To: Motor design
Subject: Kick-off, 2.9 kW servo motor with holding brake

Machine builders who buy our amplifiers need a matching motor for feed axes, some of them vertical. The product is an AC servo motor with shaft seal, holding brake and encoder. Plan for 6,000 a year.

**Rating**
- 2.9 kW: 18.6 N m continuous at 1500 r/min, 45.1 N m peak, 3000 r/min top speed.
- The amplifier gives three-phase 200 V, 25 A continuous and 60 A peak. It has its own overload model.
- Winding insulation to class F.

**Machine side**
- Flange 180 mm square, pilot 114.3 mm, four 13.5 mm holes on a 200 mm circle. M12 cap screws go in from behind the flange.
- Plain shaft end, 35 mm by 76 mm, for a clamping hub.
- 1470 N across the shaft tip and 490 N along it. Bearing life 15,000 h at 1500 r/min under that load.
- At most 270 mm behind the flange face and 165 mm above the shaft axis, without cable plugs.
- At most 26 kg.

**Brake**
- Holds 35 N m at standstill with the supply off.
- Releases on 24 V DC, 10% either way, also when hot. At most 25 W at 24 V.

**Feedback**
- 8192 pulses a turn with an index, and pole position at power-up, on a 5 V supply.

**Cables**
- Existing plugs fit MS3102A24-10P (power, earth, brake) and MS3102A20-29P (encoder).

**Environment**
- 0 to 40 °C, coolant spray; IP67 with plugs fitted.

We have turning, milling, grinding, gear cutting, presswork, sheet metal, welding, winding and varnishing in house. Outside we can call on foundries of all kinds, forges, extruders, plastics and rubber moulders, spring makers, platers and board assemblers.

**Design reasoning**

**What has to fit into 270 mm**

The rating checks out: 18.6 N m at 157 rad/s is 2.9 kW. Behind the flange I need a motor, a brake and an encoder in line, so length is the scarce thing.

The flange lets me use a stator 160 mm across. With a 96.4 mm bore and a 70 mm stack, peak torque asks for a shear of 45.1 / (2π × 0.0482² × 0.070) = 44 kPa at the bore, and rated torque 18 kPa. A slimmer 130 mm stator, scaled in proportion, has a 78 mm bore and needs a 106 mm stack for the same shear. That adds 36 mm to a motor that comes out at 243 mm, and 279 mm is too long. So it is short and wide.

The bearings reach inside the end turns, which run from 16 to 132 mm behind the flange face. The front bearing lies at 11 to 30 and the rear one at 122 to 138. Standing them clear of the copper, with 3 mm of insulation distance at each end, would cost 30 mm and end at 273.

**Winding and magnets**

Eight poles in 36 slots, two layers, each coil spanning four slots, six turns of four 1.06 mm wires. A phase has 72 turns in series. I estimate 1.5 mWb a pole, still to be tested, which gives about 0.87 N m/A before losses: 21 A for rated torque and 52 A for peak. Allowing for losses I count on 23.8 and 56 A. The same flux gives about 160 V between lines at 3000 r/min, inside 200 V. More flux would save current but eat that margin.

Each phase takes about 20 m of 3.5 mm² copper, or 0.14 Ω hot, so copper loss is 3 × 23.8² × 0.14 = 240 W.

Sixteen NdFeB arc magnets sit on a steel sleeve in two rows, under glass banding, with a 0.8 mm air gap. Slots and poles repeat every 5°, so I stagger the rows by 2.5° against cogging. Slot liners, separators and wedges are creased from class F polyester laminate.

The 140 laminations are 0.5 mm electrical steel from a progressive die; at 840,000 a year nothing else comes into question.

**Frame and the way heat leaves**

The frame is a length of extruded 6063-T6, bored and faced. Its section is a cross with 111 mm arms and R88 arcs between them. The arms hold the M10 body screws. At the arcs, each mounting hole's axis is 12 mm clear of the frame, and an M12 cap head needs 9. The same 0.85 litre of metal in cast iron would add nearly 4 kg and bring the motor to 27 kg.

The stack is shrunk in with 0.25 mm of interference. At 180 °C the bore has grown 0.6 mm, so the stack drops in with 0.35 mm of play. Aluminium outgrows steel by 160 × 11.7e-6 = 0.0019 mm per degree, so the mean fit lasts to about 155 °C. The loosest, 0.17 mm, lets go near 111 °C, so the frame has to stay below that. The tightest, 0.33 mm, strains the cold frame to about 144 MPa on average, and more at its thinnest walls. 6063-T6 is only sure to bear about 170 MPa, and 0 °C adds 16, so the tight end of that band stays open: before release the sheets' ±0.06 mm must be narrowed, or the thin walls thickened. A looser mean fit is no answer, because the stack's heat leaves through this joint. But a stack that turns would tear off its leads and leave a vertical axis without drive, so a 5 mm dowel through the frame's wall stands in a notch in the sheets, with 0.2 mm of play on either side. If the fit lets go at peak torque, the dowel carries 45.1 / 0.080 = 564 N, or 29 MPa in shear. Its hole lies under the connector box, whose foot keeps it in and whose O-ring seals it. At the hole's edge the cold frame's stress is about three times the wall's, so the metal yields there a little; whether it cracks after many heatings and coolings is to be tested at the tightest fit.

**Shaft and bearings**

The tip load acts 99.5 mm before the front bearing's middle, and the bearings are 109.5 mm apart. The front one carries 1470 × 209 / 109.5 = 2,810 N, the rear one 1,340 N. A 6209 with about 33 kN of dynamic rating gives (33.2 / 2.81)³ = 1,650 million turns, or 18,000 h at 1500 r/min. The 490 N of thrust and the wave washer's 200 N come to 25% of its radial load, too little to shorten that noticeably. The rear 6206 lasts longer.

The 6209 takes the thrust both ways. It sits in the cast-iron front bracket, which grows like the steel ring. The 6206 floats against a wave washer in a steel liner, pressed into the aluminium rear bracket; an O-ring keeps its ring from creeping.

In bending, the C45 shaft is most stressed where the 35 mm end meets the shoulder: 1470 N × 76 mm gives 27 MPa. Even if the 1 mm fillet or the circlip groove raised that fourfold, 108 MPa is under half of the 250 or so that C45 bears in rotating bending.

**Holding with the power off**

Eight springs press an armature on a friction disc, and 24 V pulls it back across 0.2 mm. Each spring gives 32.3 N/mm × 4.4 mm = 142 N. On two faces at 48 mm radius with friction 0.4 that holds 2 × 0.4 × 1,137 × 0.048 = 44 N m.

A single friction face would need 1,820 N of spring for 35 N m. I estimate the hot coil's pull at 2,000 N across the new gap with 21.6 V, so that would leave hardly anything for wear. With two faces it should still lift the springs across 0.4 mm.

The 1000 turns of 0.45 mm wire have about 28.5 Ω, so the coil takes 20 W. Spacer length sets the gap; I hold it to ±0.03 mm and the armature to ±0.02 mm. The disc's thickness counts as well, and its tolerance has yet to be agreed with the maker.

The disc slides on a toothed hub that is keyed to the shaft.

**Keeping half a millimetre at the encoder**

The glass disc has 2048 lines, interpolated fourfold to 8192. The sensor wants a gap of 0.5 ± 0.2 mm. With the disc straight on the motor shaft, the aluminium housing outgrows the shaft by 180 × 11.7e-6 × 80 K = 0.17 mm, before any machining tolerance. So the encoder becomes a unit with two small bearings of its own. It rides on the shaft's stub, and a 0.3 mm spring tether keeps it from turning. Keys clock the pole tracks to the magnets, and slots in the tether trim the rest.

**How the pieces are made**

- The front bracket is sand cast in iron with one core.
- The rear bracket is also the brake's housing, and wider inside than its 134 mm mouth. It is gravity die cast in A356 round a sand core.
- Seal retainer, end plate, encoder base, encoder cover and connector box are die cast in A380, with draft and about 0.6 mm of stock on machined faces.
- Armature and side plate are blanked in mild steel and ground flat.
- Shaft, liner, rotor core, brake body and hubs are turned.
- Bearings, seals, magnets, friction disc, code disc, receptacles and screws are bought.

**Leads and sealing**

Three phase leads and two brake leads rise through a silicone bush into the connector box. The brake leads come forward through a grommet in the rear bracket. The earth lead has its own screw in the frame. Nine wires join the encoder board to its receptacle, with a loop that lets the cover come off before unplugging.

O-rings close the spigots, the retainer, the end plate and the box's foot. Flat gaskets lie under the cover and receptacles, and a lip seal runs on the 45 mm shaft.

**Building it up and getting back in**

The wound stator drops into the hot frame, with a notch under the dowel's hole, and is pinned once the frame is cold. The rotor is built and balanced, passed through the front bracket and guided in with it. The rear bracket follows, then the closed brake, whose screws pass notches in its plates. With 24 V on, the hub slides into the disc. End plate, encoder, cover and box finish it. For service, the encoder comes off as a unit without opening the brake.

**Check against the brief**

- Continuous and peak torque, top speed, amplifier current: to be tested; they rest on the flux estimate and on how the machine's plate takes up the heat.
- Class F: insulation chosen for it; winding temperature to be tested, and the frame's against the 111 °C at which the loosest stack lets go.
- Flange, pilot, holes, shaft end, receptacles: met, with 180 mm square, 114.29 mm for 114.3, four 13.5 mm on 200 mm, 35 × 76 mm, MS3102A24-10P and 20-29P.
- Shaft load and bearing life: met by calculation, 18,000 h at the front bearing against 15,000.
- Length: met, 243 mm of 270. Height: met, 147 mm of 165, over the power cap.
- Mass: met, 23.5 kg of 26.
- Brake torque: 44 N m new and 42 N m at a 0.4 mm gap by calculation. Friction may fall to 0.32 before a new brake misses 35 N m; to be tested.
- Brake power: met, 20 W of 25. Hot release at 21.6 V: to be tested.
- Feedback: the sensor gives 8192 pulses, index and pole signals on 5 V; accuracy to be tested. Only three signal pairs leave the board, so a way out for the pole signals, over more wires or the same pairs at power-up, isn't in the model yet and must be settled before release.
- IP67 and coolant spray: to be tested; the running lip seal is the doubtful place.
- 0 to 40 °C: to be tested. The encoder's plugs are good for 105 °C, so the air under its cover matters.
- 6,000 a year: the chosen processes suit it; the hours in house, above all for winding 216,000 coils, must still be worked out.

The brake holds slightly less than the motor's peak torque and is not meant for stopping a moving axis. Yet a power cut can catch a vertical axis on the move, so the brake must be proved for emergency stops from 3000 r/min with a hanging load before the motor is released for vertical axes.

The winding has no thermostat and relies on the amplifier's overload model.

design.py (build123d, millimetres) builds the pieces and their assembly, and ends with product, the parts list, where each made piece names the folder of its shop programs. Its other words: bodies: what moves as one, the first standing still; joins: how the copies of a body hold; joints: a tree, each at 0 in the pose drawn; after: joints that move first; stops: copies that meet at the end of a range; springs: their two ends; cables: drawn only; order: each copy with the way it comes from, and how far; show: about six seconds of the product at work; stands: false if it is held, hung or bolted down; mounted: what a wall, door or bench holds; in_place: wound, tied or threaded where it sits; yearly: how many are made in a year; spec: the ratings, loads, sizes and flows of such a product; drives: what moves each axis; tools: tool points with their payload; tolerances: datums, sizes and fits that matter, by piece. Part 1 of 3:

FILE: design.py
"""AC servo motor, 2.9 kW, 18.6 N m at 1500 r/min, 180 mm flange, with shaft seal, 24 V holding brake and optical encoder.

Every piece is drawn about the motor's axis: z runs rearward, y is up, and angles count as seen from the rear.
A name that ends in _AT is mostly a depth behind the flange face. A profile is a list of (radius, z) or (radius, z, corner radius).
"""

import functools
from math import asin, atan2, cos, degrees, hypot, radians, sin, sqrt, tan

from build123d import *


# ---- Fits and shop sizes
SLIP = 0.03  # off the diameter of a spigot that centres a bearing, and of a seat that takes a hub
EASY = 0.12  # off the diameter of other spigots
DOWEL_GRIP, DOWEL_PLAY = 0.02, 0.2  # off the hole that holds a dowel, and on the one that meets it: the spigot centres, the dowel only clocks
IRON_GRIP = 0.01  # cast iron bears less hoop strain round a dowel
SHRINK, HOT_SHRINK = 0.06, 0.09  # on the diameter of a press fit on the shaft, and of the bearing liner in its aluminium hub
# The stack drops into the frame at 180 C with 0.35 of play. The fit lasts to 155 C: at 100 C it presses with 3.5 MPa and holds 1400 N m; cold, the frame bears 110 MPa
STATOR_SHRINK = 0.25
SEAT = 0.01  # k5 on a bearing seat, K7 in the fixed bearing's bore
# Bands under and over the drawn size. Shrink fits lie evenly about it, so that they stay tight in the hot motor
STACK_BAND, LINER_BAND = [-0.06, 0.06], [-0.01, 0.01]
FRONT_K5, REAR_K5, SHAFT_END_BAND, PILOT_BAND = [-0.008, 0.003], [-0.008, 0.001], [-0.005, 0.005], [-0.015, 0.01]
SPACER_BAND, ARMATURE_BAND = 0.03, 0.02  # either way on the two lengths that set the brake's gap
LEAD_IN = 0.5
SAND_STOCK, GRAVITY_STOCK, DIE_STOCK = 2.5, 1.2, 0.6
DRILL_POINT = 140
PITCH = {3: 0.5, 4: 0.7, 5: 0.8, 6: 1, 10: 1.5}
CLEARANCE = {3: 3.4, 4: 4.5, 5: 5.5, 10: 11}
GASKET, GASKET_GAP = 1.0, 0.8  # under the receptacles, free and as their screws squeeze it
COVER_GASKET, COVER_GAP = 1.5, 1.15  # the thinnest sheet, 1.3, is still squeezed by 12%
SERRATED = {3: (3.2, 6, 0.4), 4: (4.3, 8, 0.5)}  # DIN 6798 A: bore, outside, thickness
SPRING_WASHER = {4: (4.1, 7, 1.2), 5: (5.1, 8.8, 1.6), 10: (10.2, 16, 2.5)}  # DIN 7980: bore, outside, thickness
LOCK = {size: sizes[2] for size, sizes in SPRING_WASHER.items()}
CORD, GROOVE_W, GROOVE_DEPTH = 2, 2.7, 1.5  # O-rings on the frame's spigots

# ---- Flange: 180 square servo flange, pilot 114.3 h6, holes 13.5 on PCD 200
FLANGE, FLANGE_CORNER, FLANGE_T, FLANGE_EDGE = 180, 29, 18, 0.8
AXIS_HEIGHT = FLANGE / 2
MOUNT_R, MOUNT_HOLE = 100, 13.5
PILOT_R, PILOT_H = 114.29 / 2, 3.2
RELIEF_IN, RELIEF_OUT, RELIEF_DEPTH = 62, 78, 1
BOLT_R, BOLT_ANGLE, BOLT_BORE, BOLT_SINK = 91.5, 30, 18, 11
FRONT_BOLT, REAR_BOLT, BOLT_TAPPED = 25, 60, 22
DOWEL, DOWEL_L, DOWEL_ANGLE, DOWEL_DEPTH = 5, 12, 240, 7
FRONT_PARTING, FRONT_WEB, FRONT_RIB, FRONT_HUB_END, FRONT_SPIGOT_L = 1.5, 8.5, 12.5, 33.5, 7

# ---- Bearings and seals
FRONT_BORE, FRONT_OD, FRONT_W, FRONT_BEARING_AT = 45, 85, 19, 11  # 6209
REAR_BORE, REAR_OD, REAR_W, REAR_BEARING_AT = 30, 62, 16, 122  # 6206
LINER_OD, LINER_L, LINER_BORE_R = 68, 18, (REAR_OD + 0.07) / 2  # the shrink fit closes the bore by 0.04, to about G7, in which the ring slides
LINER_PILOT = 6  # this end goes in first, and stays clear of the hub where the web stiffens it, so that the bore closes evenly
CREEP_CORD, CREEP_GROOVE_R, CREEP_GROOVE_AT, CREEP_GROOVE_W = 1.5, 32.2, 7, 2  # an O-ring keeps the sliding ring from creeping round
SEAL_OD, SEAL_W = 62, 7
TAIL_SEAL_OD, TAIL_SEAL_W = 32, 5

# ---- Seal retainer
RETAINER_R, RETAINER_DISH = 52.5, 38.5
RECESS_FLOOR, NIP = 5, 0.2  # the flange stays clear of the floor, so the screws clamp even the narrowest outer ring, 18.88
RETAINER_BACK = RECESS_FLOOR - NIP
RETAINER_SCREW_R, RETAINER_BORE, RETAINER_SINK, RETAINER_TAPPED = 47, 9, 5.2, 8.3
RETAINER_CORD, RETAINER_GROOVE_R, RETAINER_GROOVE_AT, RETAINER_GROOVE_W = 1.5, 41.3, 7, 2
POCKET_IN, POCKET_OUT, POCKET_FROM, POCKET_TO, POCKET_DEPTH = 42, 50.5, 4, 34.5, 4.5

# ---- Frame
FRAME_AT, FRAME_END = FLANGE_T, 140
FRAME_L = FRAME_END - FRAME_AT
ARM, FRAME_R, FIN_ROOT_R = 111, 88, 86
RIB_PITCH, RIB_GROOVE, RIB_DEPTH = 1.7, 1.0, 0.5
TOP_SLOT_X, TOP_SLOT_W = 31, 5
FIN_PITCH, FIN_SLOT, FIN_SLOTS, FIN_SHALLOW = 9, 4.5, 11, 3  # cooling fins on the sides and below
FRAME_BORE, REAR_SPIGOT, REAR_SPIGOT_L = 157, 168, 6
LEAD_HOLE, LEAD_AT = 14, 115

# ---- Stator: 36 slots, two-layer lap winding, 6 turns a coil, star connected
STATOR_OD, STATOR_BORE, STACK_AT, SHEET, SHEETS = 160, 96.4, 39, 0.5, 140
STACK = SHEET * SHEETS
SLOTS, COIL_SPAN, TOOTH, SLOT_MOUTH = 36, 4, 4.6, 2.5
SLOT_NECK, SLOT_TOP, SLOT_BOTTOM, SLOT_CORNER = 49.2, 50.2, 69, 1.25
STACK_NOTCH, STACK_NOTCH_DEPTH, STACK_NOTCHES = DOWEL + 0.4, 3, 4  # behind a slot they leave 8 of yoke, at 1.4 T
STACK_PIN, STACK_PIN_SINK = (0, 1.5), 0.2  # across, and forward of the connector box's middle; the box's foot keeps the pin in
PACK = 10  # each pack of sheets is turned a quarter from the last, which evens out the strip's thickness
# Liner, separator and wedge are creased from class F laminate: the wedge laps the liner, and the separator the lower coil side, by 4
FILM, CUFF, LAP, CREASE = 0.25, 2.5, 4, 0.9
WEDGE_AT, LAYER_AT = 49.5, 60.4
COIL_STRAIGHT, COIL_SLANT, NOSE_R, NOSE_T = 3, 12, 62.5, 8  # the end turns stay 3 from earthed metal

# ---- Rotor: 8 poles in two staggered rows, 0.8 air gap
CORE_OD, CORE_BORE = 86, 50
POLES, MAGNET_T, MAGNET_ARC, STAGGER, BOND, BAND = 8, 3.95, 38, 2.5, 0.05, 0.4
ROTOR_R = CORE_OD / 2 + BOND + MAGNET_T
RING_OD, RING_T = 92, 4

# ---- Shaft: end 35 +0.01/0 x 76, centre hole DIN 332 A 3.15
SHAFT_D, SHAFT_OUT, SHOULDER = 35.005, 79, 3
CENTRE_D, CENTRE_MOUTH, CENTRE_DEPTH = 3.15, 6.7, 6
COLLAR_D, ABUTMENT_D, NECK_D, HUB_SEAT, TAIL_D, STUB_D = 53, 37, 29.5, 25, 20, 10
TAIL_AT, STUB_AT, SHAFT_END, TAIL_TAPPED, TAIL_CENTRE = 186.5, 197, 215, 9, 6
FRONT_CLIP, HUB_CLIP, CODE_CLIP = (42.5, 1.75), (23.9, 1.2), (16.2, 1)  # DIN 471 groove diameter and clip thickness
# DIN 6885 A keys of brake hub and encoder hub: width, height, length, depth in the shaft and in the hub
HUB_KEY = dict(w=8, h=7, length=20, shaft=4, hub=3.3)
CODE_KEY = dict(w=3, h=3, length=6, shaft=1.8, hub=1.4)

# ---- Rear bracket, which is also the brake's housing
REAR_PLATE, DRUM_L, LUG_L, REAR_L = 5, 38, 40, 48
DRUM_END_R, NECK_R = 86.5, 72.5
LUG_FROM, LUG_INNER = 27, 62
BLOCK_FROM, BLOCK_TO = -22, 45
EAR_AT_R, EAR_ANGLE, EAR_R, EAR_BOSS = 74, 65, 10.7, 7.5
LOBE_AT_R, LOBE_ANGLE, LOBE_R = 75, 76, 9.7
CUP_R, DRUM_WALL, REAR_WEB, REAR_STEP, REAR_HUB_R, WEB_BORE_R, REAR_BOSS = 67, 5, 4, 12.5, 38.5, 20, 3
EAR_TAPPED, SMALL_DOWEL, SMALL_DOWEL_L = 9.5, 4, 10

# ---- Brake: 8 springs of 142 N on two faces at 48 mm, friction 0.4: 44 N m
# At 100 C and 21.6 V its 1000 turns pull 2000 N across the new gap, and still lift the springs across 0.4; the spacers' length sets the gap
BRAKE_AT, BRAKE_R, BRAKE_BORE_R, BRAKE_T, BRAKE_GAP = FRAME_END + REAR_WEB, 64, 20.5, 24, 0.2
COIL_IN, COIL_OUT, COIL_DEPTH = 34, 50, 17
BRAKE_SCREW_R, BRAKE_TAPPED, BRAKE_NOTCH, BRAKE_SINK_D, BRAKE_SINK = 58.5, 9.5, 10, 9, 2.5
SPRINGS, SPRING_R, SPRING_ANGLE, SPRING_OD, SPRING_WIRE, SPRING_COILS = 8, 56.5, 30, 10, 1.8, 6
SPRING_FITTED, SPRING_FREE, SPRING_POCKET = 18, 22.4, 10.5
ARMATURE_T, ARMATURE_BORE_R, DISC_T, DISC_R, SIDE_T, SIDE_BORE_R = 6.8, 26, 5, 53.5, 4.8, 35
LINING_R, DISC_TIP_R, DISC_LEAD_IN = 43, 20.7, 1  # the disc's tips clear the root fillets that the hob leaves
SPACER_D, SPACER_L = 9, BRAKE_GAP + ARMATURE_T + DISC_T
ARMATURE_AT = BRAKE_AT + BRAKE_T + BRAKE_GAP
SIDE_AT = BRAKE_AT + BRAKE_T + SPACER_L
HUB_AT, HUB_L, HUB_COLLAR, HUB_COLLAR_R, MODULE, TEETH = 160, 23, 9.5, 18.5, 2, 22
HUB_CONE = 3.2  # the teeth rise on a cone, which enters the disc first and centres it
BRAKE_LEAD_ANGLE, LEAD_SLOT, LEAD_NOTCH, GROMMET_R = 75, 4, 7, 76.2
GROMMET_D, GROMMET_BORE = 10, 8  # the brake's plug, 7.4 across its corners, passes through it
BRAKE_PLUG_R, SOCKET_L = 42, 12

# ---- End plate
END_AT, END_T, END_R = FRAME_END + REAR_L, 8, 74.5
END_SPIGOT_L, END_STEP, END_WEB, END_RIM_R, END_RING_R = 2.5, 4, 3.5, 43.5, 68.75
FACE_CORD, FACE_GROOVE_W, FACE_GROOVE_DEPTH = 1.5, 2.1, 1.1  # O-rings under the end plate and the connector box

# ---- Encoder: a unit on two bearings of its own, which rides on the shaft's stub; a spring tether keeps it from turning
# The tether is soft along the axis (0.5 N/mm), so the motor's tolerances, end play and warming move the whole unit and leave the optical gap alone
TETHER_AT, TETHER_T, TETHER_IN, TETHER_OUT, TETHER_PAD = END_AT + END_T + END_STEP, 0.3, 36, 39, 4.2
BASE_SCREW_R, BASE_SCREW_ANGLE, BASE_SWING, BASE_TAPPED, BASE_NOTCH = 41, 60, 3, 7, 6  # the keys clock the disc to the magnets within 1 degree; the tether's slots trim the rest
BASE_AT, BASE_R, BASE_FOOT, BASE_T, FOOT_TAPPED = TETHER_AT + TETHER_T, 42, 1.5, 5, 6.5
CODE_BEARING_BORE, CODE_BEARING_OD, CODE_BEARING_W, CODE_BEARING_AT = 17, 26, 5, BASE_AT + 0.2  # 6803
CODE_WAVE_GAP, SNAP_T, SNAP_W, SNAP_GROOVE_R, BOSS_R = 1, 1.2, 1.75, 13.6, 16.5
SNAP_AT = CODE_BEARING_AT + CODE_BEARING_W + CODE_WAVE_GAP
CODE_SHOULDER_AT = SNAP_AT + SNAP_T + CODE_BEARING_W
# 2048 lines, 74 um apart, which the sensor interpolates to 8192 pulses. Their shadow keeps 90% of its contrast to a gap of 0.9, and the gap is 0.5 +-0.2
TRACK_R, TRACK_ANGLE, LAMP_D, LAMP_H = 24, 180, 6, 7
CODE_AT, CODE_R, CODE_BORE, CODE_T, CODE_HUB_END = 215.5, 28, 16, 1.1, 217.5
SENSOR, SENSOR_H, OPTICAL_GAP = 5, 2.4, 0.5
BOARD_AT, BOARD_R, BOARD_T, BOARD_BORE, BOARD_HOLE = CODE_AT + CODE_T + OPTICAL_GAP + SENSOR_H, 38.5, 1.6, 14, 3.7
POST_R, POST_ANGLE, POST_H, POST_TAPPED = 34.5, 30, BOARD_AT - BASE_AT, 7.5
BOARD_DOWEL, BOARD_DOWEL_L, BOARD_DOWEL_DEPTH, BOARD_DOWEL_HOLE, BOARD_DOWEL_ANGLES = 2.5, 8, 5.5, 2.6, (105, 330)  # they put the sensor over its track
HUB_WASHER = (4.3, 12, 1.6)  # DIN 7349
PLUG_PITCH, SIGNAL_WAYS, SIGNAL_PLUG, LAMP_PLUG = 2, 9, (0, -16), (-28, -9)

# ---- Encoder cover
MOTOR_L, COVER_AT = 243, END_AT + END_T + COVER_GAP
COVER_L = MOTOR_L - COVER_AT
COVER_R, COVER_WALL, COVER_FOOT, COVER_PILOT_R, COVER_LAND_R = 50, 2.5, 5, 47, 48.5
COVER_SCREW_R, COVER_EAR, COVER_TAPPED = 56, 6, 7.5
TURRET_W, PAD_Y, PAD_T, PAD_TAPPED = 43, 65.6, 7.5, 5.1

# ---- Connector box and receptacles
BOX_AT, BOX, BOX_H, BOX_CORNER = 105, 48, 31.7, 2.5
# The box's faced foot is screwed metal to metal into a bare, milled seat, which locates and earths it; an O-ring runs round screws and leads
BOX_SEAT, BOX_PLAY, BOX_RING_R, BOX_WALL, BOX_FLOOR, SPOT_D, SPOT_DEPTH = 0.3, 0.2, 20.75, 3.5, 3.8, 8.5, 0.3
BOX_Y = FLANGE / 2 - BOX_SEAT
BOX_SCREWS = [(x, y) for x in (-13, 13) for y in (-9.5, 9.5)]  # across, and forward of the box's middle
EARTH_SCREW, EARTH_WINDOW_AT, EARTH_WINDOW = (0, 8), (0, 10), 14
BOX_TAPPED, FLOOR_TAPPED = 7.5, 7.1
SIGNAL_AT = 221
# MIL-DTL-5015 box receptacles: flange, hole pitch, hole, flange thickness, thread, shell height, rear diameter, rear length
POWER = dict(flange=44.5, pitch=34.9, hole=3.7, t=3.2, thread=38.1, height=20.6, rear=34.9, back=7, pit=(-20.6, -4.5))  # MS3102A24-10P
SIGNAL = dict(flange=38.1, pitch=29.4, hole=3.1, t=2.5, thread=31.75, height=19.1, rear=28.6, back=9)  # MS3102A20-29P
CUP, CAP_H = 4, 16
PLATE_W, PLATE_L, PLATE_T, PLATE_AT = 28, 38, 0.3, 50
TAPE_W, TAPE_T = 50, 0.1


# ---------------------------------------------------------------- sketches and cutters
def polar(r, angle):
    return (r * cos(radians(angle)), r * sin(radians(angle)))


def circle_of(r, count, start=0):
    return [polar(r, start + 360 * k / count) for k in range(count)]


def turned_by(point, angle):
    return polar(hypot(*point[:2]), degrees(atan2(point[1], point[0])) + angle) + tuple(point[2:])


def outline(points, plane=Plane.XY):
    """A closed outline; a third number rounds that corner."""
    if sum(a[0] * b[1] - b[0] * a[1] for a, b in zip(points, [*points[1:], points[0]])) < 0:
        points = points[::-1]
    with BuildSketch(plane) as sketch:
        Polygon(*[p[:2] for p in points], align=None)
        for p in points:
            if len(p) > 2:
                fillet(sketch.vertices().sort_by_distance((p[0], p[1], 0))[0], p[2])
    return sketch.sketch


def section(points):
    return outline(points, Plane.XZ)


def disc(r, z=0, bore=0):
    with BuildSketch(Plane.XY.offset(z)) as sketch:
        Circle(r)
        if bore:
            Circle(bore, mode=Mode.SUBTRACT)
    return sketch.sketch


def discs(r, places, z=0):
    with BuildSketch(Plane.XY.offset(z)) as sketch:
        with Locations(*places):
            Circle(r)
    return sketch.sketch


def pad(x0, x1, y0, y1, corner, z=0, angle=0):
    with BuildSketch(Plane.XY.offset(z).rotated((0, 0, angle))) as sketch:
        with Locations(((x0 + x1) / 2, (y0 + y1) / 2)):
            RectangleRounded(x1 - x0, y1 - y0, corner)
    return sketch.sketch


def sector(r0, r1, start, end, corner=0, z=0):
    with BuildSketch(Plane.XY.offset(z).rotated((0, 0, (start + end) / 2 - 180))) as sketch:
        Circle(r1)
        Circle(r0, mode=Mode.SUBTRACT)
        Polygon((0, 0), *[polar(2 * r1, 180 + side * (end - start) / 2) for side in (-1, 0, 1)], align=None, mode=Mode.INTERSECT)
        if corner:
            fillet(sketch.vertices(), corner)
    return sketch.sketch


def drafted(sketch, height, angle, edge=0):
    """A boss or pocket with draft, from its sketch along z, with its far edge rounded."""
    pull = Vector(0, 0, height).normalized()
    with BuildPart() as boss:
        extrude(sketch, amount=abs(height), dir=pull)
        draft(boss.faces().filter_by(Plane.XY, reverse=True), Plane(sketch.face().center(), z_dir=pull), angle)
        if edge:
            fillet(boss.faces().filter_by(Plane.XY).sort_by(Axis.Z)[-1 if height > 0 else 0].edges(), edge)
    return boss.part


def pilot_depth(size, tapped):
    """How deep a blind hole is drilled for that much thread."""
    return tapped + 1.6 * PITCH[size]


def blind_hole(d, depth, drill=None, drilled=None):
    """A drilled hole from z = 0 down, opened to d for its first depth."""
    drill, drilled = drill or d, drilled or depth
    steps = [(d / 2, -depth), (drill / 2, -depth)] if drill < d else []
    with BuildPart() as hole:
        revolve(section([(0, 0), (d / 2, 0), *steps, (drill / 2, -drilled), (0, -drilled - drill / 2 / tan(radians(DRILL_POINT / 2)))]))
    return hole.part


def tapped_hole(size, tapped):
    return blind_hole(size, tapped, size - PITCH[size], pilot_depth(size, tapped))


def dowel_hole(d, depth, grip=DOWEL_GRIP):
    return blind_hole(d - grip, depth, d - 0.2, depth + 0.6)


def on_face(places, z, front=False):
    """Places for holes in a face at z that looks rearward, or to the front."""
    return [Location((x, y, z), (180 * front, 0, 0)) for x, y in places]


def on_top(places, y):
    """Places (x, z) for holes in a face at y that looks up."""
    return [Location((x, y, z), (-90, 0, 0)) for x, z in places]


def square_of(pitch):
    return [(x * pitch / 2, y * pitch / 2) for x in (-1, 1) for y in (-1, 1)]


def groove(r, z, width, depth):
    return [(r, z), (r - depth, z), (r - depth, z + width), (r, z + width)]


MOUNT_HOLES = circle_of(MOUNT_R, 4, 45)
BOLTS = circle_of(BOLT_R, 4, BOLT_ANGLE)
DOWEL_PLACE = polar(BOLT_R, DOWEL_ANGLE)
RETAINER_SCREWS = circle_of(RETAINER_SCREW_R, 4, 45)
EARS = circle_of(EAR_AT_R, 4, EAR_ANGLE)
LOBES = circle_of(LOBE_AT_R, 4, LOBE_ANGLE)
END_DOWEL = LOBES[2]
BRAKE_SCREWS = circle_of(BRAKE_SCREW_R, 4, 45)
SPACERS = circle_of(BRAKE_SCREW_R, 4)
SPRING_PLACES = [*circle_of(SPRING_R, SPRINGS // 2, SPRING_ANGLE), *circle_of(SPRING_R, SPRINGS // 2, -SPRING_ANGLE)]
BRAKE_DOWEL = polar(BRAKE_SCREW_R, 270)
BRAKE_LEAD = polar(GROMMET_R, BRAKE_LEAD_ANGLE)
BASE_SCREWS = circle_of(BASE_SCREW_R, 2, BASE_SCREW_ANGLE)
BASE_FEET = circle_of(POST_R, 2, BASE_SCREW_ANGLE + 90)
POSTS = circle_of(POST_R, 3, POST_ANGLE)
BOARD_DOWELS = [polar(POST_R, angle) for angle in BOARD_DOWEL_ANGLES]
TRACK = polar(TRACK_R, TRACK_ANGLE)
COVER_SCREWS = circle_of(COVER_SCREW_R, 4, 45)


# ---------------------------------------------------------------- front bracket
FRONT_SPIGOT_R, FRONT_SPIGOT_END = (FRAME_BORE - SLIP) / 2, FLANGE_T + FRONT_SPIGOT_L
FRONT_SHOULDER, RECESS_R, FLANGE_REACH = FRONT_BEARING_AT + FRONT_W, RETAINER_R + 0.5, 122
FRONT_GROOVE_AT, FRONT_SEAT_R, FRONT_LIP_R = FLANGE_T + 2, (FRONT_OD - SEAT) / 2, 38
FRONT_FACE = [(RECESS_R - 4, -PILOT_H), (PILOT_R - LEAD_IN, -PILOT_H), (PILOT_R, LEAD_IN - PILOT_H), (PILOT_R, 0), (FLANGE_REACH, 0)]
FRONT_SEAT = [(RECESS_R, -PILOT_H), (RECESS_R, RECESS_FLOOR), (FRONT_SEAT_R + LEAD_IN, RECESS_FLOOR), (FRONT_SEAT_R, RECESS_FLOOR + LEAD_IN),
              (FRONT_SEAT_R, FRONT_SHOULDER), (FRONT_LIP_R, FRONT_SHOULDER), (FRONT_LIP_R, FRONT_HUB_END + 1)]
FRONT_BACK = [(70, FRONT_SPIGOT_END), (FRONT_SPIGOT_R - 1, FRONT_SPIGOT_END), (FRONT_SPIGOT_R, FRONT_SPIGOT_END - 1), (FRONT_SPIGOT_R, FLANGE_T), (FLANGE_REACH, FLANGE_T)]
FRONT_CORE = [(RECESS_R - SAND_STOCK, -PILOT_H - SAND_STOCK), (RECESS_R - SAND_STOCK - 0.3, RECESS_FLOOR - SAND_STOCK, 2), (FRONT_OD / 2 - SAND_STOCK, RECESS_FLOOR - SAND_STOCK, 3),
              (FRONT_OD / 2 - SAND_STOCK - 0.5, FRONT_SHOULDER - SAND_STOCK, 1.5), (35.5, FRONT_SHOULDER - SAND_STOCK, 1.5), (35.3, FRONT_HUB_END)]


@functools.cache
def front_bracket_pattern():
    """The casting with its stock, before the core opens the middle."""
    s, half = SAND_STOCK, FLANGE / 2
    with BuildPart() as casting:
        flange = pad(-half, half, -half, half, FLANGE_CORNER, FRONT_PARTING)
        add(drafted(flange, FLANGE_T + s - FRONT_PARTING, 1.2))
        add(drafted(flange, -s - FRONT_PARTING, 1.2))
        revolve(section([(0, -PILOT_H - s), (PILOT_R + s - 0.3, -PILOT_H - s), (PILOT_R + s, -s), (FRAME_R, -s), (FRAME_R, FLANGE_T + s),
                         (FRONT_SPIGOT_R + s + 0.3, FLANGE_T + s, 2), (FRONT_SPIGOT_R + s, FRONT_SPIGOT_END + s), (0, FRONT_SPIGOT_END + s)]))
        revolve(section([(0, FRONT_SPIGOT_END), (50, FRONT_SPIGOT_END), (50.4, FRONT_SPIGOT_END + s), (49.5, FRONT_HUB_END, 2), (0, FRONT_HUB_END)]))
        # Relief in the mounting face
        revolve(section([(RELIEF_IN - 0.5, -s - 0.1), (RELIEF_IN + 0.2, RELIEF_DEPTH, 0.4), (RELIEF_OUT - 0.2, RELIEF_DEPTH, 0.4), (RELIEF_OUT + 0.5, -s - 0.1)]), mode=Mode.SUBTRACT)
        # Room for the end turns, and pockets between eight ribs
        revolve(section([(50.4, FRONT_SPIGOT_END + s), (52.5, FRONT_RIB, 2.5), (73.6, FRONT_RIB, 2), (74, FRONT_SPIGOT_END + s)]), mode=Mode.SUBTRACT)
        with PolarLocations(0, 8):
            add(drafted(sector(55.8, 70.6, 2.5, 42.5, 4, FRONT_RIB), FRONT_WEB - FRONT_RIB, 3, 2.5), mode=Mode.SUBTRACT)
    return casting.part


@functools.cache
def make_front_bracket():
    with BuildPart() as bracket:
        add(front_bracket_pattern())
        revolve(section([*FRONT_FACE, (FLANGE_REACH, -10), (FRONT_FACE[0][0], -10)]), mode=Mode.SUBTRACT)
        chamfer(bracket.faces().filter_by(Plane.XY).filter_by_position(Axis.Z, 0, 0).sort_by(SortBy.AREA)[-1].outer_wire().edges(), FLANGE_EDGE)
        revolve(section([(0, -10), (RECESS_R, -10), *FRONT_SEAT, (0, FRONT_SEAT[-1][1])]), mode=Mode.SUBTRACT)
        revolve(section([*FRONT_BACK, (FLANGE_REACH, 40), (FRONT_BACK[0][0], 40)]), mode=Mode.SUBTRACT)
        revolve(section(groove(FRONT_SPIGOT_R + 1, FRONT_GROOVE_AT, GROOVE_W, GROOVE_DEPTH + 1)), mode=Mode.SUBTRACT)
        extrude(discs(MOUNT_HOLE / 2, MOUNT_HOLES), FLANGE_T, mode=Mode.SUBTRACT)
        extrude(discs(CLEARANCE[10] / 2, BOLTS), FLANGE_T, mode=Mode.SUBTRACT)
        extrude(discs(BOLT_BORE / 2, BOLTS), BOLT_SINK, mode=Mode.SUBTRACT)
        with Locations(*on_face(RETAINER_SCREWS, RECESS_FLOOR, front=True)):
            add(tapped_hole(5, RETAINER_TAPPED), mode=Mode.SUBTRACT)
        with Locations(*on_face([DOWEL_PLACE], FLANGE_T)):
            add(dowel_hole(DOWEL, DOWEL_L - DOWEL_DEPTH, IRON_GRIP), mode=Mode.SUBTRACT)
    return bracket.part


# ---------------------------------------------------------------- seal retainer
RETAINER_SPIGOT_R, RETAINER_LIP, RETAINER_LIP_R = (FRONT_OD - EASY) / 2, SEAL_W + 1.5, 27.5
RETAINER_PARTING = RETAINER_BACK + DIE_STOCK
RETAINER_SEAT = [(SEAL_OD / 2 + LEAD_IN, 0), (SEAL_OD / 2, LEAD_IN), (SEAL_OD / 2, SEAL_W), (RETAINER_LIP_R, SEAL_W), (RETAINER_LIP_R, RETAINER_LIP + 1)]
RETAINER_REAR = [(35, FRONT_BEARING_AT), (RETAINER_SPIGOT_R - LEAD_IN, FRONT_BEARING_AT), (RETAINER_SPIGOT_R, FRONT_BEARING_AT - LEAD_IN),
                 (RETAINER_SPIGOT_R, RETAINER_BACK), (RETAINER_R + 2, RETAINER_BACK)]


@functools.cache
def seal_retainer_casting():
    s = DIE_STOCK
    with BuildPart() as casting:
        revolve(section([(RETAINER_R, RETAINER_PARTING), (RETAINER_R - 0.3, -PILOT_H, 0.6), (RETAINER_DISH, -PILOT_H, 0.6), (RETAINER_DISH - 2, 0, 1.5), (SEAL_OD / 2 - s + 0.2, 0),
                         (SEAL_OD / 2 - s - 0.2, SEAL_W - s, 0.8), (RETAINER_LIP_R - s + 0.1, SEAL_W - s), (RETAINER_LIP_R - s, RETAINER_LIP), (37.5, RETAINER_LIP, 0.8),
                         (38, FRONT_BEARING_AT + s), (RETAINER_SPIGOT_R + s - 0.2, FRONT_BEARING_AT + s), (RETAINER_SPIGOT_R + s + 0.1, RETAINER_PARTING, 0.8)]))
        for side in (1, -1):
            start, end = sorted((side * POCKET_FROM, side * POCKET_TO))
            with PolarLocations(0, 4):
                add(drafted(sector(POCKET_IN, POCKET_OUT, start, end, 2, -PILOT_H), POCKET_DEPTH, 7, 0.8), mode=Mode.SUBTRACT)
            # Ejector pads
            for place in circle_of((POCKET_IN + POCKET_OUT) / 2, 4, side * 21):
                add(drafted(discs(2.7, [place], POCKET_DEPTH - PILOT_H), -0.4, 10))
    return casting.part


@functools.cache
def make_seal_retainer():
    with BuildPart() as retainer:
        add(seal_retainer_casting())
        revolve(section([(0, 0), *RETAINER_SEAT, (0, RETAINER_SEAT[-1][1])]), mode=Mode.SUBTRACT)
        revolve(section([*RETAINER_REAR, (RETAINER_R + 2, 14), (RETAINER_REAR[0][0], 14)]), mode=Mode.SUBTRACT)
        extrude(disc(RETAINER_R, RETAINER_GROOVE_AT, RETAINER_GROOVE_R), RETAINER_GROOVE_W, mode=Mode.SUBTRACT)
        extrude(discs(CLEARANCE[5] / 2, RETAINER_SCREWS), RETAINER_BACK, mode=Mode.SUBTRACT)
        extrude(discs(RETAINER_BORE / 2, RETAINER_SCREWS, -PILOT_H), RETAINER_SINK, mode=Mode.SUBTRACT)
    return retainer.part


# ---------------------------------------------------------------- frame
def ribs_along(start, way, count, inward):
    """Fine grooves, from the first one's middle on."""
    points = []
    for k in range(count):
        for along, deep in ((-RIB_GROOVE / 2, 0), (0, RIB_DEPTH), (RIB_GROOVE / 2, 0)):
            points.append(tuple(start[i] + way[i] * (k * RIB_PITCH + along) + inward[i] * deep for i in (0, 1)))
    return points


def slot_in_face(middle, width, shallow=False):
    """A slot in the face at y = 90, from +x to -x."""
    half, edges = FLANGE / 2, (middle + width / 2, middle - width / 2)
    floor = half - FIN_SHALLOW if shallow else sqrt(FIN_ROOT_R ** 2 - min(map(abs, edges)) ** 2)
    return [(edges[0], half), (edges[0], floor + 0.8), (edges[0] - 0.8, floor), (edges[1] + 0.8, floor), (edges[1], floor + 0.8), (edges[1], half)]


def frame_section():
    """The extrusion's outline: four arms, each with the corner that follows it anticlockwise."""
    half, arm = FLANGE / 2, ARM / 2
    first_rib = TOP_SLOT_X + TOP_SLOT_W / 2 + 1.3
    top = [*ribs_along((first_rib + 9 * RIB_PITCH, half), (-1, 0), 10, (0, -1)), *slot_in_face(TOP_SLOT_X, TOP_SLOT_W)]
    top += [(-x, y) for x, y in reversed(top)]
    middles = [FIN_PITCH * ((FIN_SLOTS - 1) / 2 - k) for k in range(FIN_SLOTS)]
    finned = [p for x in middles for p in slot_in_face(x, FIN_SLOT, abs(x) > 4.5 * FIN_PITCH)]
    root = degrees(asin(arm / FRAME_R))
    wall = [(0.7 - arm, half), (-arm, half - 0.7), *ribs_along((-arm, half - 2), (0, -1), 12, (1, 0)), polar(FRAME_R, 90 + root)]
    step = degrees(RIB_PITCH / FRAME_R)
    arc = [polar(FRAME_R - deep, 135 + k * step + degrees(along / FRAME_R)) for k in range(-4, 5) for along, deep in ((-RIB_GROOVE / 2, 0), (0, RIB_DEPTH), (RIB_GROOVE / 2, 0))]
    corner = [*wall, *arc, *[(-y, -x) for x, y in reversed(wall)]]
    return [turned_by(p, 90 * k) for k in range(4) for p in [*(finned if k else top), *corner]]


STACK_SEAT, FRAME_TOTAL = STACK_AT - FRAME_AT, FRAME_L + REAR_SPIGOT_L
REAR_SPIGOT_R, REAR_GROOVE_AT, FRAME_REACH = (REAR_SPIGOT - SLIP) / 2, FRAME_L + 1.5, 108
FRAME_INSIDE = [(STATOR_OD / 2 + 1, FRAME_TOTAL), (STATOR_OD / 2, FRAME_TOTAL - 1), (STATOR_OD / 2, STACK_SEAT), (FRAME_BORE / 2, STACK_SEAT), (FRAME_BORE / 2, 0.6)]
FRAME_MOUTH = [(FRAME_BORE / 2 + 0.6, 0), (FRAME_BORE / 2, 1.2)]
FRAME_REAR = [(76, FRAME_TOTAL), (REAR_SPIGOT_R - 0.6, FRAME_TOTAL), (REAR_SPIGOT_R, FRAME_TOTAL - 0.6), (REAR_SPIGOT_R, FRAME_L), (FRAME_REACH, FRAME_L)]
on_frame = lambda place: (place[0], BOX_AT - place[1] - FRAME_AT)
BOX_LEAD = (0, BOX_AT - LEAD_AT)


@functools.cache
def make_frame():
    with BuildPart() as frame:
        extrude(outline(frame_section()), FRAME_TOTAL)
        revolve(section([(0, FRAME_TOTAL), *FRAME_INSIDE[:-1], *FRAME_MOUTH[::-1], (0, 0)]), mode=Mode.SUBTRACT)
        revolve(section([*FRAME_REAR, (FRAME_REACH, FRAME_TOTAL + 1), (FRAME_REAR[0][0], FRAME_TOTAL + 1)]), mode=Mode.SUBTRACT)
        revolve(section(groove(REAR_SPIGOT_R + 1, REAR_GROOVE_AT, GROOVE_W, GROOVE_DEPTH + 1)), mode=Mode.SUBTRACT)
        for z, front in ((0, True), (FRAME_L, False)):
            with Locations(*on_face(BOLTS, z, front)):
                add(tapped_hole(10, BOLT_TAPPED), mode=Mode.SUBTRACT)
            with Locations(*on_face([DOWEL_PLACE], z, front)):
                add(blind_hole(DOWEL + DOWEL_PLAY, DOWEL_DEPTH + 0.5), mode=Mode.SUBTRACT)
        # Under the connector box: its seat, its screws, the earth screw, the leads' way and the stack's pin
        with BuildSketch(Plane.XZ.offset(-BOX_Y)):
            with Locations(on_frame((0, 0))):
                RectangleRounded(BOX + 2 * BOX_PLAY, BOX + 2 * BOX_PLAY, BOX_CORNER + BOX_PLAY)
        extrude(amount=-BOX_SEAT, mode=Mode.SUBTRACT)
        with Locations(*on_top(map(on_frame, [*BOX_SCREWS, EARTH_SCREW]), BOX_Y)):
            add(tapped_hole(4, FLOOR_TAPPED), mode=Mode.SUBTRACT)
        with Locations(*on_top([on_frame(BOX_LEAD)], BOX_Y)):
            add(blind_hole(LEAD_HOLE, 12), mode=Mode.SUBTRACT)
        with Locations(*on_top([on_frame(STACK_PIN)], BOX_Y)):  # through to the bore
            add(dowel_hole(DOWEL, BOX_Y - STATOR_OD / 2 + 0.3), mode=Mode.SUBTRACT)
    return frame.part


# ---------------------------------------------------------------- stator
SLOT_LEAN = 180 / SLOTS


def slot_half(u, inset=0):
    """Half the slot's width at u from the axis, between parallel teeth."""
    return u * tan(radians(SLOT_LEAN)) - (TOOTH / 2 + inset) / cos(radians(SLOT_LEAN))


def slot_outline():
    side = [(STATOR_BORE / 2 - 1.5, SLOT_MOUTH / 2), (SLOT_NECK, SLOT_MOUTH / 2), (SLOT_TOP, slot_half(SLOT_TOP)), (SLOT_BOTTOM, slot_half(SLOT_BOTTOM), SLOT_CORNER)]
    return [*[(p[0], -p[1], *p[2:]) for p in side], *reversed(side)]


@functools.cache
def make_stator_lamination():
    with BuildPart() as sheet:
        with BuildSketch():
            Circle((STATOR_OD + STATOR_SHRINK) / 2)
            Circle(STATOR_BORE / 2, mode=Mode.SUBTRACT)
            with PolarLocations(0, SLOTS):
                add(outline(slot_outline()), mode=Mode.SUBTRACT)
            # Notches line the sheets up in the stacking jig, and clock the stack in the shrinking jig; the top one takes the stack's pin
            with PolarLocations(STATOR_OD / 2, STACK_NOTCHES):
                RectangleRounded(2 * STACK_NOTCH_DEPTH, STACK_NOTCH, 0.5, mode=Mode.SUBTRACT)
        extrude(amount=SHEET)
    return sheet.part


# Each is a U: where its back and the tips of its legs lie, how far it stands off the teeth, and the radius outside its creases
LINER = dict(back=SLOT_BOTTOM, tip=SLOT_TOP, inset=0, corner=SLOT_CORNER)
SEPARATOR = dict(back=LAYER_AT, tip=LAYER_AT + FILM + LAP, inset=FILM, corner=CREASE)
WEDGE = dict(back=WEDGE_AT, tip=SLOT_TOP + LAP, inset=FILM, corner=CREASE)
STRIP_L = STACK + 2 * CUFF


def creased_strip(back, tip, inset, corner):
    floor = back + (FILM if tip > back else -FILM)
    outer = [(tip, slot_half(tip, inset)), (back, slot_half(back, inset), corner)]
    inner = [(floor, slot_half(floor, inset + FILM), corner - FILM), (tip, slot_half(tip, inset + FILM))]
    flip = lambda points: [(p[0], -p[1], *p[2:]) for p in reversed(points)]
    with BuildPart() as strip:
        extrude(outline([*outer, *flip(outer), *flip(inner), *inner]), STRIP_L, dir=(0, 0, 1))
    return strip.part


@functools.cache
def make_slot_liner():
    return creased_strip(**LINER)


@functools.cache
def make_slot_separator():
    return creased_strip(**SEPARATOR)


@functools.cache
def make_slot_wedge():
    return creased_strip(**WEDGE)


@functools.cache
def make_phase_paper():
    """It lies between the two layers of the end turns, from the separators' ends to the noses."""
    r, length = NOSE_R - 0.3, COIL_STRAIGHT + COIL_SLANT - CUFF
    with BuildPart() as paper:
        revolve(section([(LAYER_AT, 0), (LAYER_AT + FILM, 0), (r + FILM, length), (r, length)]))
    return paper.part


def bundle(u0, u1, half0, half1, angle, z):
    """The section of a coil's side."""
    c = 0.9
    side = [(u0, half0 - c), (u0 + c, half0 + (half1 - half0) * c / (u1 - u0)), (u1 - c, half1 - (half1 - half0) * c / (u1 - u0)), (u1, half1 - c)]
    return outline([turned_by(p, angle) for p in [*[(u, -v) for u, v in side], *reversed(side)]], Plane.XY.offset(z))


@functools.cache
def make_stator_coil():
    """One side lies at the top of its slot, the other at the bottom of the fourth slot on; the noses stand between them."""
    swing, rise = COIL_SPAN * SLOT_LEAN, COIL_STRAIGHT + COIL_SLANT
    # From and to what radius each layer lies in the slot, where it leaves the cuffs, and at the nose
    layers = [((WEDGE_AT + FILM, LAYER_AT), (51.4, LAYER_AT - 0.2), (NOSE_R - NOSE_T, NOSE_R - 0.5), -swing),
              ((LAYER_AT + FILM, SLOT_BOTTOM - FILM), (LAYER_AT + 0.6, SLOT_BOTTOM - 0.5), (NOSE_R + 0.5, NOSE_R + NOSE_T), swing)]
    with BuildPart() as coil:
        for in_slot, at_cuff, (n0, n1), angle in layers:
            m0, m1 = (at_cuff[0] + n0) / 2, (at_cuff[1] + n1) / 2
            ends = [((n0, n1, 3.6, 3.6, 0), rise), ((m0, m1, 0.073 * m0, 0.073 * m1, angle / 2), COIL_STRAIGHT + COIL_SLANT / 2),
                    *[((*span, *[slot_half(u, 2 * FILM) for u in span], angle), z) for span, z in ((at_cuff, COIL_STRAIGHT), (in_slot, 0))]]
            loft([bundle(*size, -z) for size, z in ends] + [bundle(*size, STACK + z) for size, z in reversed(ends)], ruled=True)
        for z, way in ((-rise, -1), (STACK + rise, 1)):
            revolve(bundle(NOSE_R - NOSE_T, NOSE_R - 0.5, 3.6, 3.6, 0, z), Axis((NOSE_R, 0, z), (0, way, 0)), 180)
    return coil.part


# ---------------------------------------------------------------- rotor
def up_to(r, z):
    """A step up to radius r at z, with its lead-in."""
    return [(r - LEAD_IN, z), (r, z + LEAD_IN)]


def down_from(r, z):
    return [(r, z - LEAD_IN), (r - LEAD_IN, z)]


COLLAR_END, SEAT_END, NECK_AT = STACK_AT - RING_T, STACK_AT + STACK + RING_T, REAR_BEARING_AT + REAR_W
SHAFT_FRONT = [(SHAFT_D / 2 - 1, -SHAFT_OUT), (SHAFT_D / 2, 1 - SHAFT_OUT), (SHAFT_D / 2, -SHOULDER, 1), *up_to((FRONT_BORE + SEAT) / 2, -SHOULDER),
               ((FRONT_BORE + SEAT) / 2, FRONT_SHOULDER), *up_to(COLLAR_D / 2, FRONT_SHOULDER), (COLLAR_D / 2, COLLAR_END)]
SHAFT_REAR = [((CORE_BORE + SHRINK) / 2, COLLAR_END), *down_from((CORE_BORE + SHRINK) / 2, SEAT_END), (ABUTMENT_D / 2, SEAT_END, 1), *down_from(ABUTMENT_D / 2, REAR_BEARING_AT),
              ((REAR_BORE + SEAT) / 2, REAR_BEARING_AT), ((REAR_BORE + SEAT) / 2, NECK_AT), (NECK_D / 2, NECK_AT + 1), (NECK_D / 2, HUB_AT),
              ((HUB_SEAT - SLIP) / 2, HUB_AT), *down_from((HUB_SEAT - SLIP) / 2, TAIL_AT), (TAIL_D / 2, TAIL_AT), (TAIL_D / 2, STUB_AT - 1.5), (TAIL_D / 2 - 0.8, STUB_AT),
              ((STUB_D - SLIP) / 2, STUB_AT), *down_from((STUB_D - SLIP) / 2, SHAFT_END)]
CLIP_GROOVES = [(FRONT_CLIP[0] / 2, FRONT_BEARING_AT - FRONT_CLIP[1], FRONT_CLIP[1] + 0.1), (HUB_CLIP[0] / 2, HUB_AT + HUB_L, HUB_CLIP[1] + 0.1)]
# Both keyways lie on +x, and the jig that bonds the magnets takes its angle from them
HUB_KEY_AT, CODE_KEY_AT = HUB_AT + HUB_L / 2, STUB_AT + 5
KEYWAYS = [(HUB_KEY, HUB_SEAT, HUB_KEY_AT), (CODE_KEY, STUB_D, CODE_KEY_AT)]
CENTRE_CONE = (CENTRE_MOUTH - CENTRE_D) / 2 / tan(radians(30))


def make_key(key, seat):
    with BuildPart() as bar:
        with BuildSketch(Plane.YZ.offset(seat / 2 - key["shaft"])):
            SlotOverall(key["length"], key["w"], rotation=90)
        extrude(amount=key["h"])
    return bar.part


@functools.cache
def make_shaft():
    with BuildPart() as shaft:
        revolve(section([(0, -SHAFT_OUT), *SHAFT_FRONT, *SHAFT_REAR, (0, SHAFT_END)]))
        for r, z, width in CLIP_GROOVES:
            extrude(disc(r + 3, z, r), width, mode=Mode.SUBTRACT)
        revolve(section([(0, -SHAFT_OUT), (CENTRE_MOUTH / 2, -SHAFT_OUT), (CENTRE_D / 2, CENTRE_CONE - SHAFT_OUT), (0, CENTRE_CONE - SHAFT_OUT)]), mode=Mode.SUBTRACT)
        with Locations(*on_face([(0, 0)], -SHAFT_OUT, front=True)):
            add(blind_hole(CENTRE_D, CENTRE_DEPTH), mode=Mode.SUBTRACT)
        with Locations((0, 0, SHAFT_END)):
            add(tapped_hole(4, TAIL_TAPPED), mode=Mode.SUBTRACT)
            Cone(0, TAIL_CENTRE / 2, TAIL_CENTRE / 2 / tan(radians(30)), align=(Align.CENTER, Align.CENTER, Align.MAX), mode=Mode.SUBTRACT)
        for key, seat, z in KEYWAYS:
            with Locations((0, 0, z)):
                add(make_key(key, seat), mode=Mode.SUBTRACT)
    return shaft.part


def sleeve(inside, outside, length, edge=LEAD_IN):
    """The profile of a plain ring with four broken edges."""
    return [(inside + edge, 0), (outside - edge, 0), (outside, edge), (outside, length - edge), (outside - edge, length), (inside + edge, length), (inside, length - edge), (inside, edge)]


@functools.cache
def make_rotor_core():
    with BuildPart() as core:
        revolve(section(sleeve(CORE_BORE / 2, CORE_OD / 2, STACK)))
    return core.part


@functools.cache
def make_balance_ring():  # it is drilled to balance each rotor
    with BuildPart() as ring:
        revolve(section([(CORE_BORE / 2 + LEAD_IN, 0), (RING_OD / 2, 0), (RING_OD / 2, RING_T), (CORE_BORE / 2, RING_T), (CORE_BORE / 2, LEAD_IN)]))
    return ring.part


@functools.cache
def make_magnet():
    with BuildPart() as magnet:
        extrude(sector(ROTOR_R - MAGNET_T, ROTOR_R, -MAGNET_ARC / 2, MAGNET_ARC / 2), STACK / 2, dir=(0, 0, 1))
    return magnet.part


@functools.cache
def make_banding():
    with BuildPart() as band:
        extrude(disc(ROTOR_R + BAND, 0, ROTOR_R + 0.02), STACK)
    return band.part


# ---------------------------------------------------------------- rear bracket
REGISTER_DEPTH, BRAKE_REGISTER, REAR_PARTING = REAR_SPIGOT_L + 0.5, REAR_WEB + 3, -GRAVITY_STOCK
REAR_RECESS = REGISTER_DEPTH + 1
REAR_JOINT = [(FRAME_REACH, 0), (REAR_SPIGOT / 2 + 0.6, 0), (REAR_SPIGOT / 2, 1), (REAR_SPIGOT / 2, REGISTER_DEPTH), (82, REGISTER_DEPTH)]
REAR_SEAT = [(LINER_OD / 2 + LEAD_IN, -LINER_L), (LINER_OD / 2, LEAD_IN - LINER_L), (LINER_OD / 2, 0), (WEB_BORE_R, 0), (WEB_BORE_R, REAR_WEB + 2)]
REAR_MOUTH = [(FRAME_REACH, REAR_L), (CUP_R + LEAD_IN, REAR_L), (CUP_R, REAR_L - LEAD_IN), (CUP_R, DRUM_L - DRUM_WALL - 1)]
BRAKE_SEAT = [(BRAKE_R + 1, REAR_STEP + 0.5), (BRAKE_R + 1, BRAKE_REGISTER + 1), (BRAKE_R, BRAKE_REGISTER), (BRAKE_R, REAR_WEB), (WEB_BORE_R - 2, REAR_WEB)]

# The room for the brake, which a sand core forms
REAR_CORE = [(WEB_BORE_R - GRAVITY_STOCK, -GRAVITY_STOCK), (WEB_BORE_R - GRAVITY_STOCK, REAR_WEB + GRAVITY_STOCK), (BRAKE_R - GRAVITY_STOCK, REAR_WEB + GRAVITY_STOCK, 1.5),
             (BRAKE_R - GRAVITY_STOCK, REAR_STEP, 1.5), (FRAME_R - DRUM_WALL - 0.5, REAR_STEP, 3), (DRUM_END_R - DRUM_WALL, DRUM_L - DRUM_WALL, 3),
             (CUP_R - GRAVITY_STOCK, DRUM_L - DRUM_WALL, 2), (CUP_R - GRAVITY_STOCK, REAR_L + GRAVITY_STOCK)]


@functools.cache
def rear_bracket_casting():
    s, half, arm = GRAVITY_STOCK, FLANGE / 2, ARM / 2 + 0.7
    with BuildPart() as casting:
        revolve(section([(0, -s), (FRAME_R, -s), (DRUM_END_R, DRUM_L, 5), (NECK_R + 0.3, DRUM_L, 1.5), (NECK_R, REAR_L + s), (0, REAR_L + s)]))
        with PolarLocations(0, 2, angular_range=180):
            add(drafted(pad(-half, half, -arm, arm, 2, -s), REAR_PLATE + s, 1.1, 1.5))
        with PolarLocations(0, 4):
            add(drafted(pad(-arm, -LUG_FROM, LUG_INNER, half, 2, -s), LUG_L + s, 1.1, 1.2))
        add(drafted(pad(BLOCK_FROM, BLOCK_TO, CUP_R - 2, half, 2, -s), REAR_L + 2 * s, 1.1))
        for place, r in [*[(p, EAR_BOSS + 0.4) for p in EARS], (END_DOWEL, 5.5)]:
            add(drafted(discs(r, [place], DRUM_L - 2), REAR_L + s - DRUM_L + 2, 2))
        # The register for the frame's spigot
        revolve(section([(69, -s), (69.4, REAR_RECESS, 1.5), (REAR_SPIGOT / 2 - s - 0.2, REAR_RECESS, 1), (REAR_SPIGOT / 2 - s + 0.2, -s)]), mode=Mode.SUBTRACT)
        # Bearing hub, ribs, and bosses for the brake's screws and dowel
        revolve(section([(0, 0), (0, -LINER_L), (REAR_HUB_R, -LINER_L, 0.8), (REAR_HUB_R + 0.6, -s, 2), (REAR_HUB_R + 4, -s), (REAR_HUB_R + 4, 0)]))
        with PolarLocations(0, 4, 45):
            add(drafted(pad(REAR_HUB_R - 3, BRAKE_SCREW_R, -2, 2, 1.5, -s), s - REAR_BOSS + 0.4, 3, 1))
        for place in [*BRAKE_SCREWS, BRAKE_DOWEL]:
            add(drafted(discs(5.5, [place], -s), s - REAR_BOSS, 3, 0.8))
        revolve(section([(0, -LINER_L), (LINER_OD / 2 - s + 0.3, -LINER_L), (LINER_OD / 2 - s - 0.4, -s, 1.5), (0, -s)]), mode=Mode.SUBTRACT)
        revolve(section([(0, -s), *REAR_CORE, (0, REAR_L + s)]), mode=Mode.SUBTRACT)
    return casting.part


@functools.cache
def make_rear_bracket():
    with BuildPart() as bracket:
        add(rear_bracket_casting())
        revolve(section([*REAR_JOINT, (REAR_JOINT[-1][0], -2), (FRAME_REACH, -2)]), mode=Mode.SUBTRACT)
        revolve(section([(0, -LINER_L), *REAR_SEAT, (0, REAR_SEAT[-1][1])]), mode=Mode.SUBTRACT)
        revolve(section([*REAR_MOUTH, *BRAKE_SEAT, (BRAKE_SEAT[-1][0], REAR_L + 2), (FRAME_REACH, REAR_L + 2)]), mode=Mode.SUBTRACT)
        extrude(discs(CLEARANCE[10] / 2, BOLTS), LUG_L, mode=Mode.SUBTRACT)
        extrude(discs((DOWEL - DOWEL_GRIP) / 2, [DOWEL_PLACE]), REAR_PLATE, mode=Mode.SUBTRACT)
        for d, places in ((5, BRAKE_SCREWS), (SMALL_DOWEL - DOWEL_GRIP, [BRAKE_DOWEL])):
            extrude(discs(d / 2, places, -REAR_BOSS), REAR_BOSS + REAR_WEB, mode=Mode.SUBTRACT)
        extrude(discs(GROMMET_D / 2, [BRAKE_LEAD], REAR_RECESS), REAR_STEP - REAR_RECESS + 1, mode=Mode.SUBTRACT)
        with Locations(*on_face(EARS, REAR_L)):
            add(tapped_hole(5, EAR_TAPPED), mode=Mode.SUBTRACT)
        with Locations(*on_face([END_DOWEL], REAR_L)):
            add(dowel_hole(SMALL_DOWEL, SMALL_DOWEL_L / 2), mode=Mode.SUBTRACT)
    return bracket.part


LINER_SEAT_R, LINER_PILOT_R, LINER_SEAT_L = (LINER_OD + HOT_SHRINK) / 2, (LINER_OD - EASY) / 2, LINER_L - LINER_PILOT
LINER_NOSE = [(LINER_SEAT_R, LINER_SEAT_L), (LINER_PILOT_R, LINER_SEAT_L + LEAD_IN), *down_from(LINER_PILOT_R, LINER_L)]


@functools.cache
def make_bearing_liner():
    with BuildPart() as liner:
        revolve(section(sleeve(LINER_BORE_R, LINER_SEAT_R, LINER_L)))
        revolve(section([*LINER_NOSE, (LINER_SEAT_R, LINER_L)]), mode=Mode.SUBTRACT)
        extrude(disc(CREEP_GROOVE_R, CREEP_GROOVE_AT), CREEP_GROOVE_W, mode=Mode.SUBTRACT)
    return liner.part


# ---------------------------------------------------------------- brake
BRAKE_BODY_R, BRAKE_RELIEF_R, BRAKE_LAND, SPRING_DEPTH = BRAKE_R - EASY / 2, BRAKE_R - 0.2, 11, SPRING_FITTED - BRAKE_GAP
BRAKE_BACK = [*up_to(BRAKE_BODY_R, 0), (BRAKE_BODY_R, BRAKE_LAND)]
BRAKE_POLE = [(BRAKE_RELIEF_R, BRAKE_LAND), *down_from(BRAKE_RELIEF_R, BRAKE_T)]


@functools.cache
def make_brake_body():
    with BuildPart() as body:
        revolve(section([*BRAKE_BACK, *BRAKE_POLE, *sleeve(BRAKE_BORE_R, BRAKE_R, BRAKE_T)[5:], (BRAKE_BORE_R + LEAD_IN, 0)]))
        extrude(disc(COIL_OUT, BRAKE_T - COIL_DEPTH, COIL_IN), COIL_DEPTH, mode=Mode.SUBTRACT)
        extrude(discs(SPRING_POCKET / 2, SPRING_PLACES, BRAKE_T - SPRING_DEPTH), SPRING_DEPTH, mode=Mode.SUBTRACT)
        extrude(discs(CLEARANCE[5] / 2, BRAKE_SCREWS), BRAKE_T, mode=Mode.SUBTRACT)
        extrude(discs(BRAKE_SINK_D / 2, BRAKE_SCREWS, BRAKE_T), -BRAKE_SINK, mode=Mode.SUBTRACT)
        extrude(pad(COIL_OUT - 3, BRAKE_R + 3, -LEAD_SLOT / 2, LEAD_SLOT / 2, 1, BRAKE_T, BRAKE_LEAD_ANGLE), -LEAD_SLOT, mode=Mode.SUBTRACT)
        with Locations(*on_face(SPACERS, BRAKE_T)):
            add(tapped_hole(5, BRAKE_TAPPED), mode=Mode.SUBTRACT)
        with Locations(*on_face([BRAKE_DOWEL], 0, front=True)):
            add(blind_hole(SMALL_DOWEL + DOWEL_PLAY, SMALL_DOWEL_L / 2 + 0.5), mode=Mode.SUBTRACT)
    return body.part


@functools.cache
def make_brake_coil():
    with BuildPart() as coil:
        revolve(section(sleeve(COIL_IN + 0.1, COIL_OUT - 0.1, COIL_DEPTH - 0.7, 1)))
    return coil.part


ARMATURE_SLOTS = [(90 * k, SPACER_D + 0.3) for k in range(4)] + [(45 + 90 * k, BRAKE_NOTCH) for k in range(4)] + [(BRAKE_LEAD_ANGLE, LEAD_NOTCH)]
SIDE_SLOTS = ARMATURE_SLOTS[4:]


def notched_ring(bore, slots):
    with BuildSketch() as sketch:
        Circle(BRAKE_R)
        Circle(bore, mode=Mode.SUBTRACT)
        for angle, width in slots:
            with PolarLocations(BRAKE_SCREW_R + 5, 1, angle):
                SlotCenterToCenter(10, width, mode=Mode.SUBTRACT)
    return sketch.sketch


@functools.cache
def make_brake_armature():
    with BuildPart() as armature:
        extrude(notched_ring(ARMATURE_BORE_R, ARMATURE_SLOTS), ARMATURE_T)
    return armature.part


@functools.cache
def make_brake_side_plate():
    with BuildPart() as plate:
        extrude(notched_ring(SIDE_BORE_R, SIDE_SLOTS), SIDE_T)
        extrude(discs(CLEARANCE[5] / 2, SPACERS), SIDE_T, mode=Mode.SUBTRACT)
    return plate.part


@functools.cache
def make_brake_spacer():
    with BuildPart() as spacer:
        extrude(disc(SPACER_D / 2, 0, CLEARANCE[5] / 2), SPACER_L)
        chamfer(spacer.edges().filter_by(GeomType.CIRCLE).group_by(SortBy.RADIUS)[-1], 0.3)
    return spacer.part


@functools.cache
def make_brake_spring():
    with BuildPart() as spring:
        extrude(disc(SPRING_OD / 2, 0, SPRING_OD / 2 - SPRING_WIRE), SPRING_FITTED)
    return spring.part


PITCH_R = MODULE * TEETH / 2
HUB_TIP_R, HUB_KEYWAY_TO = PITCH_R + MODULE, HUB_SEAT / 2 + HUB_KEY["hub"]


def spline(play=0, z=0):
    """Involute teeth of 20 degrees, one of them on +x; with play, the hole that takes them."""
    base = PITCH_R * cos(radians(20))
    unwound = lambda r: degrees(sqrt(max(r * r / base / base - 1, 0)) - atan2(sqrt(max(r * r / base / base - 1, 0)), 1))
    half = lambda r: 90 / TEETH + degrees(play / PITCH_R) + unwound(PITCH_R) - unwound(r)
    root, tip = (DISC_TIP_R, HUB_TIP_R + MODULE / 4) if play else (PITCH_R - 1.25 * MODULE, HUB_TIP_R)
    with BuildSketch(Plane.XY.offset(z)) as sketch:
        with BuildLine():
            for k in range(TEETH):
                a, b = 360 * k / TEETH, 360 * (k + 1) / TEETH
                for side in (-1, 1):
                    if root < base:
                        Line(polar(root, a + side * half(base)), polar(base, a + side * half(base)))
                    ThreePointArc(*[polar(r, a + side * half(r)) for r in (max(root, base), PITCH_R, tip)])
                ThreePointArc(polar(tip, a - half(tip)), polar(tip, a), polar(tip, a + half(tip)))
                ThreePointArc(polar(root, a + half(root)), polar(root, (a + b) / 2), polar(root, b - half(root)))
        make_face()
    return sketch.sketch


HUB_INSIDE = [(HUB_SEAT / 2 + LEAD_IN, 0), (HUB_SEAT / 2, LEAD_IN), (HUB_SEAT / 2, HUB_L)]
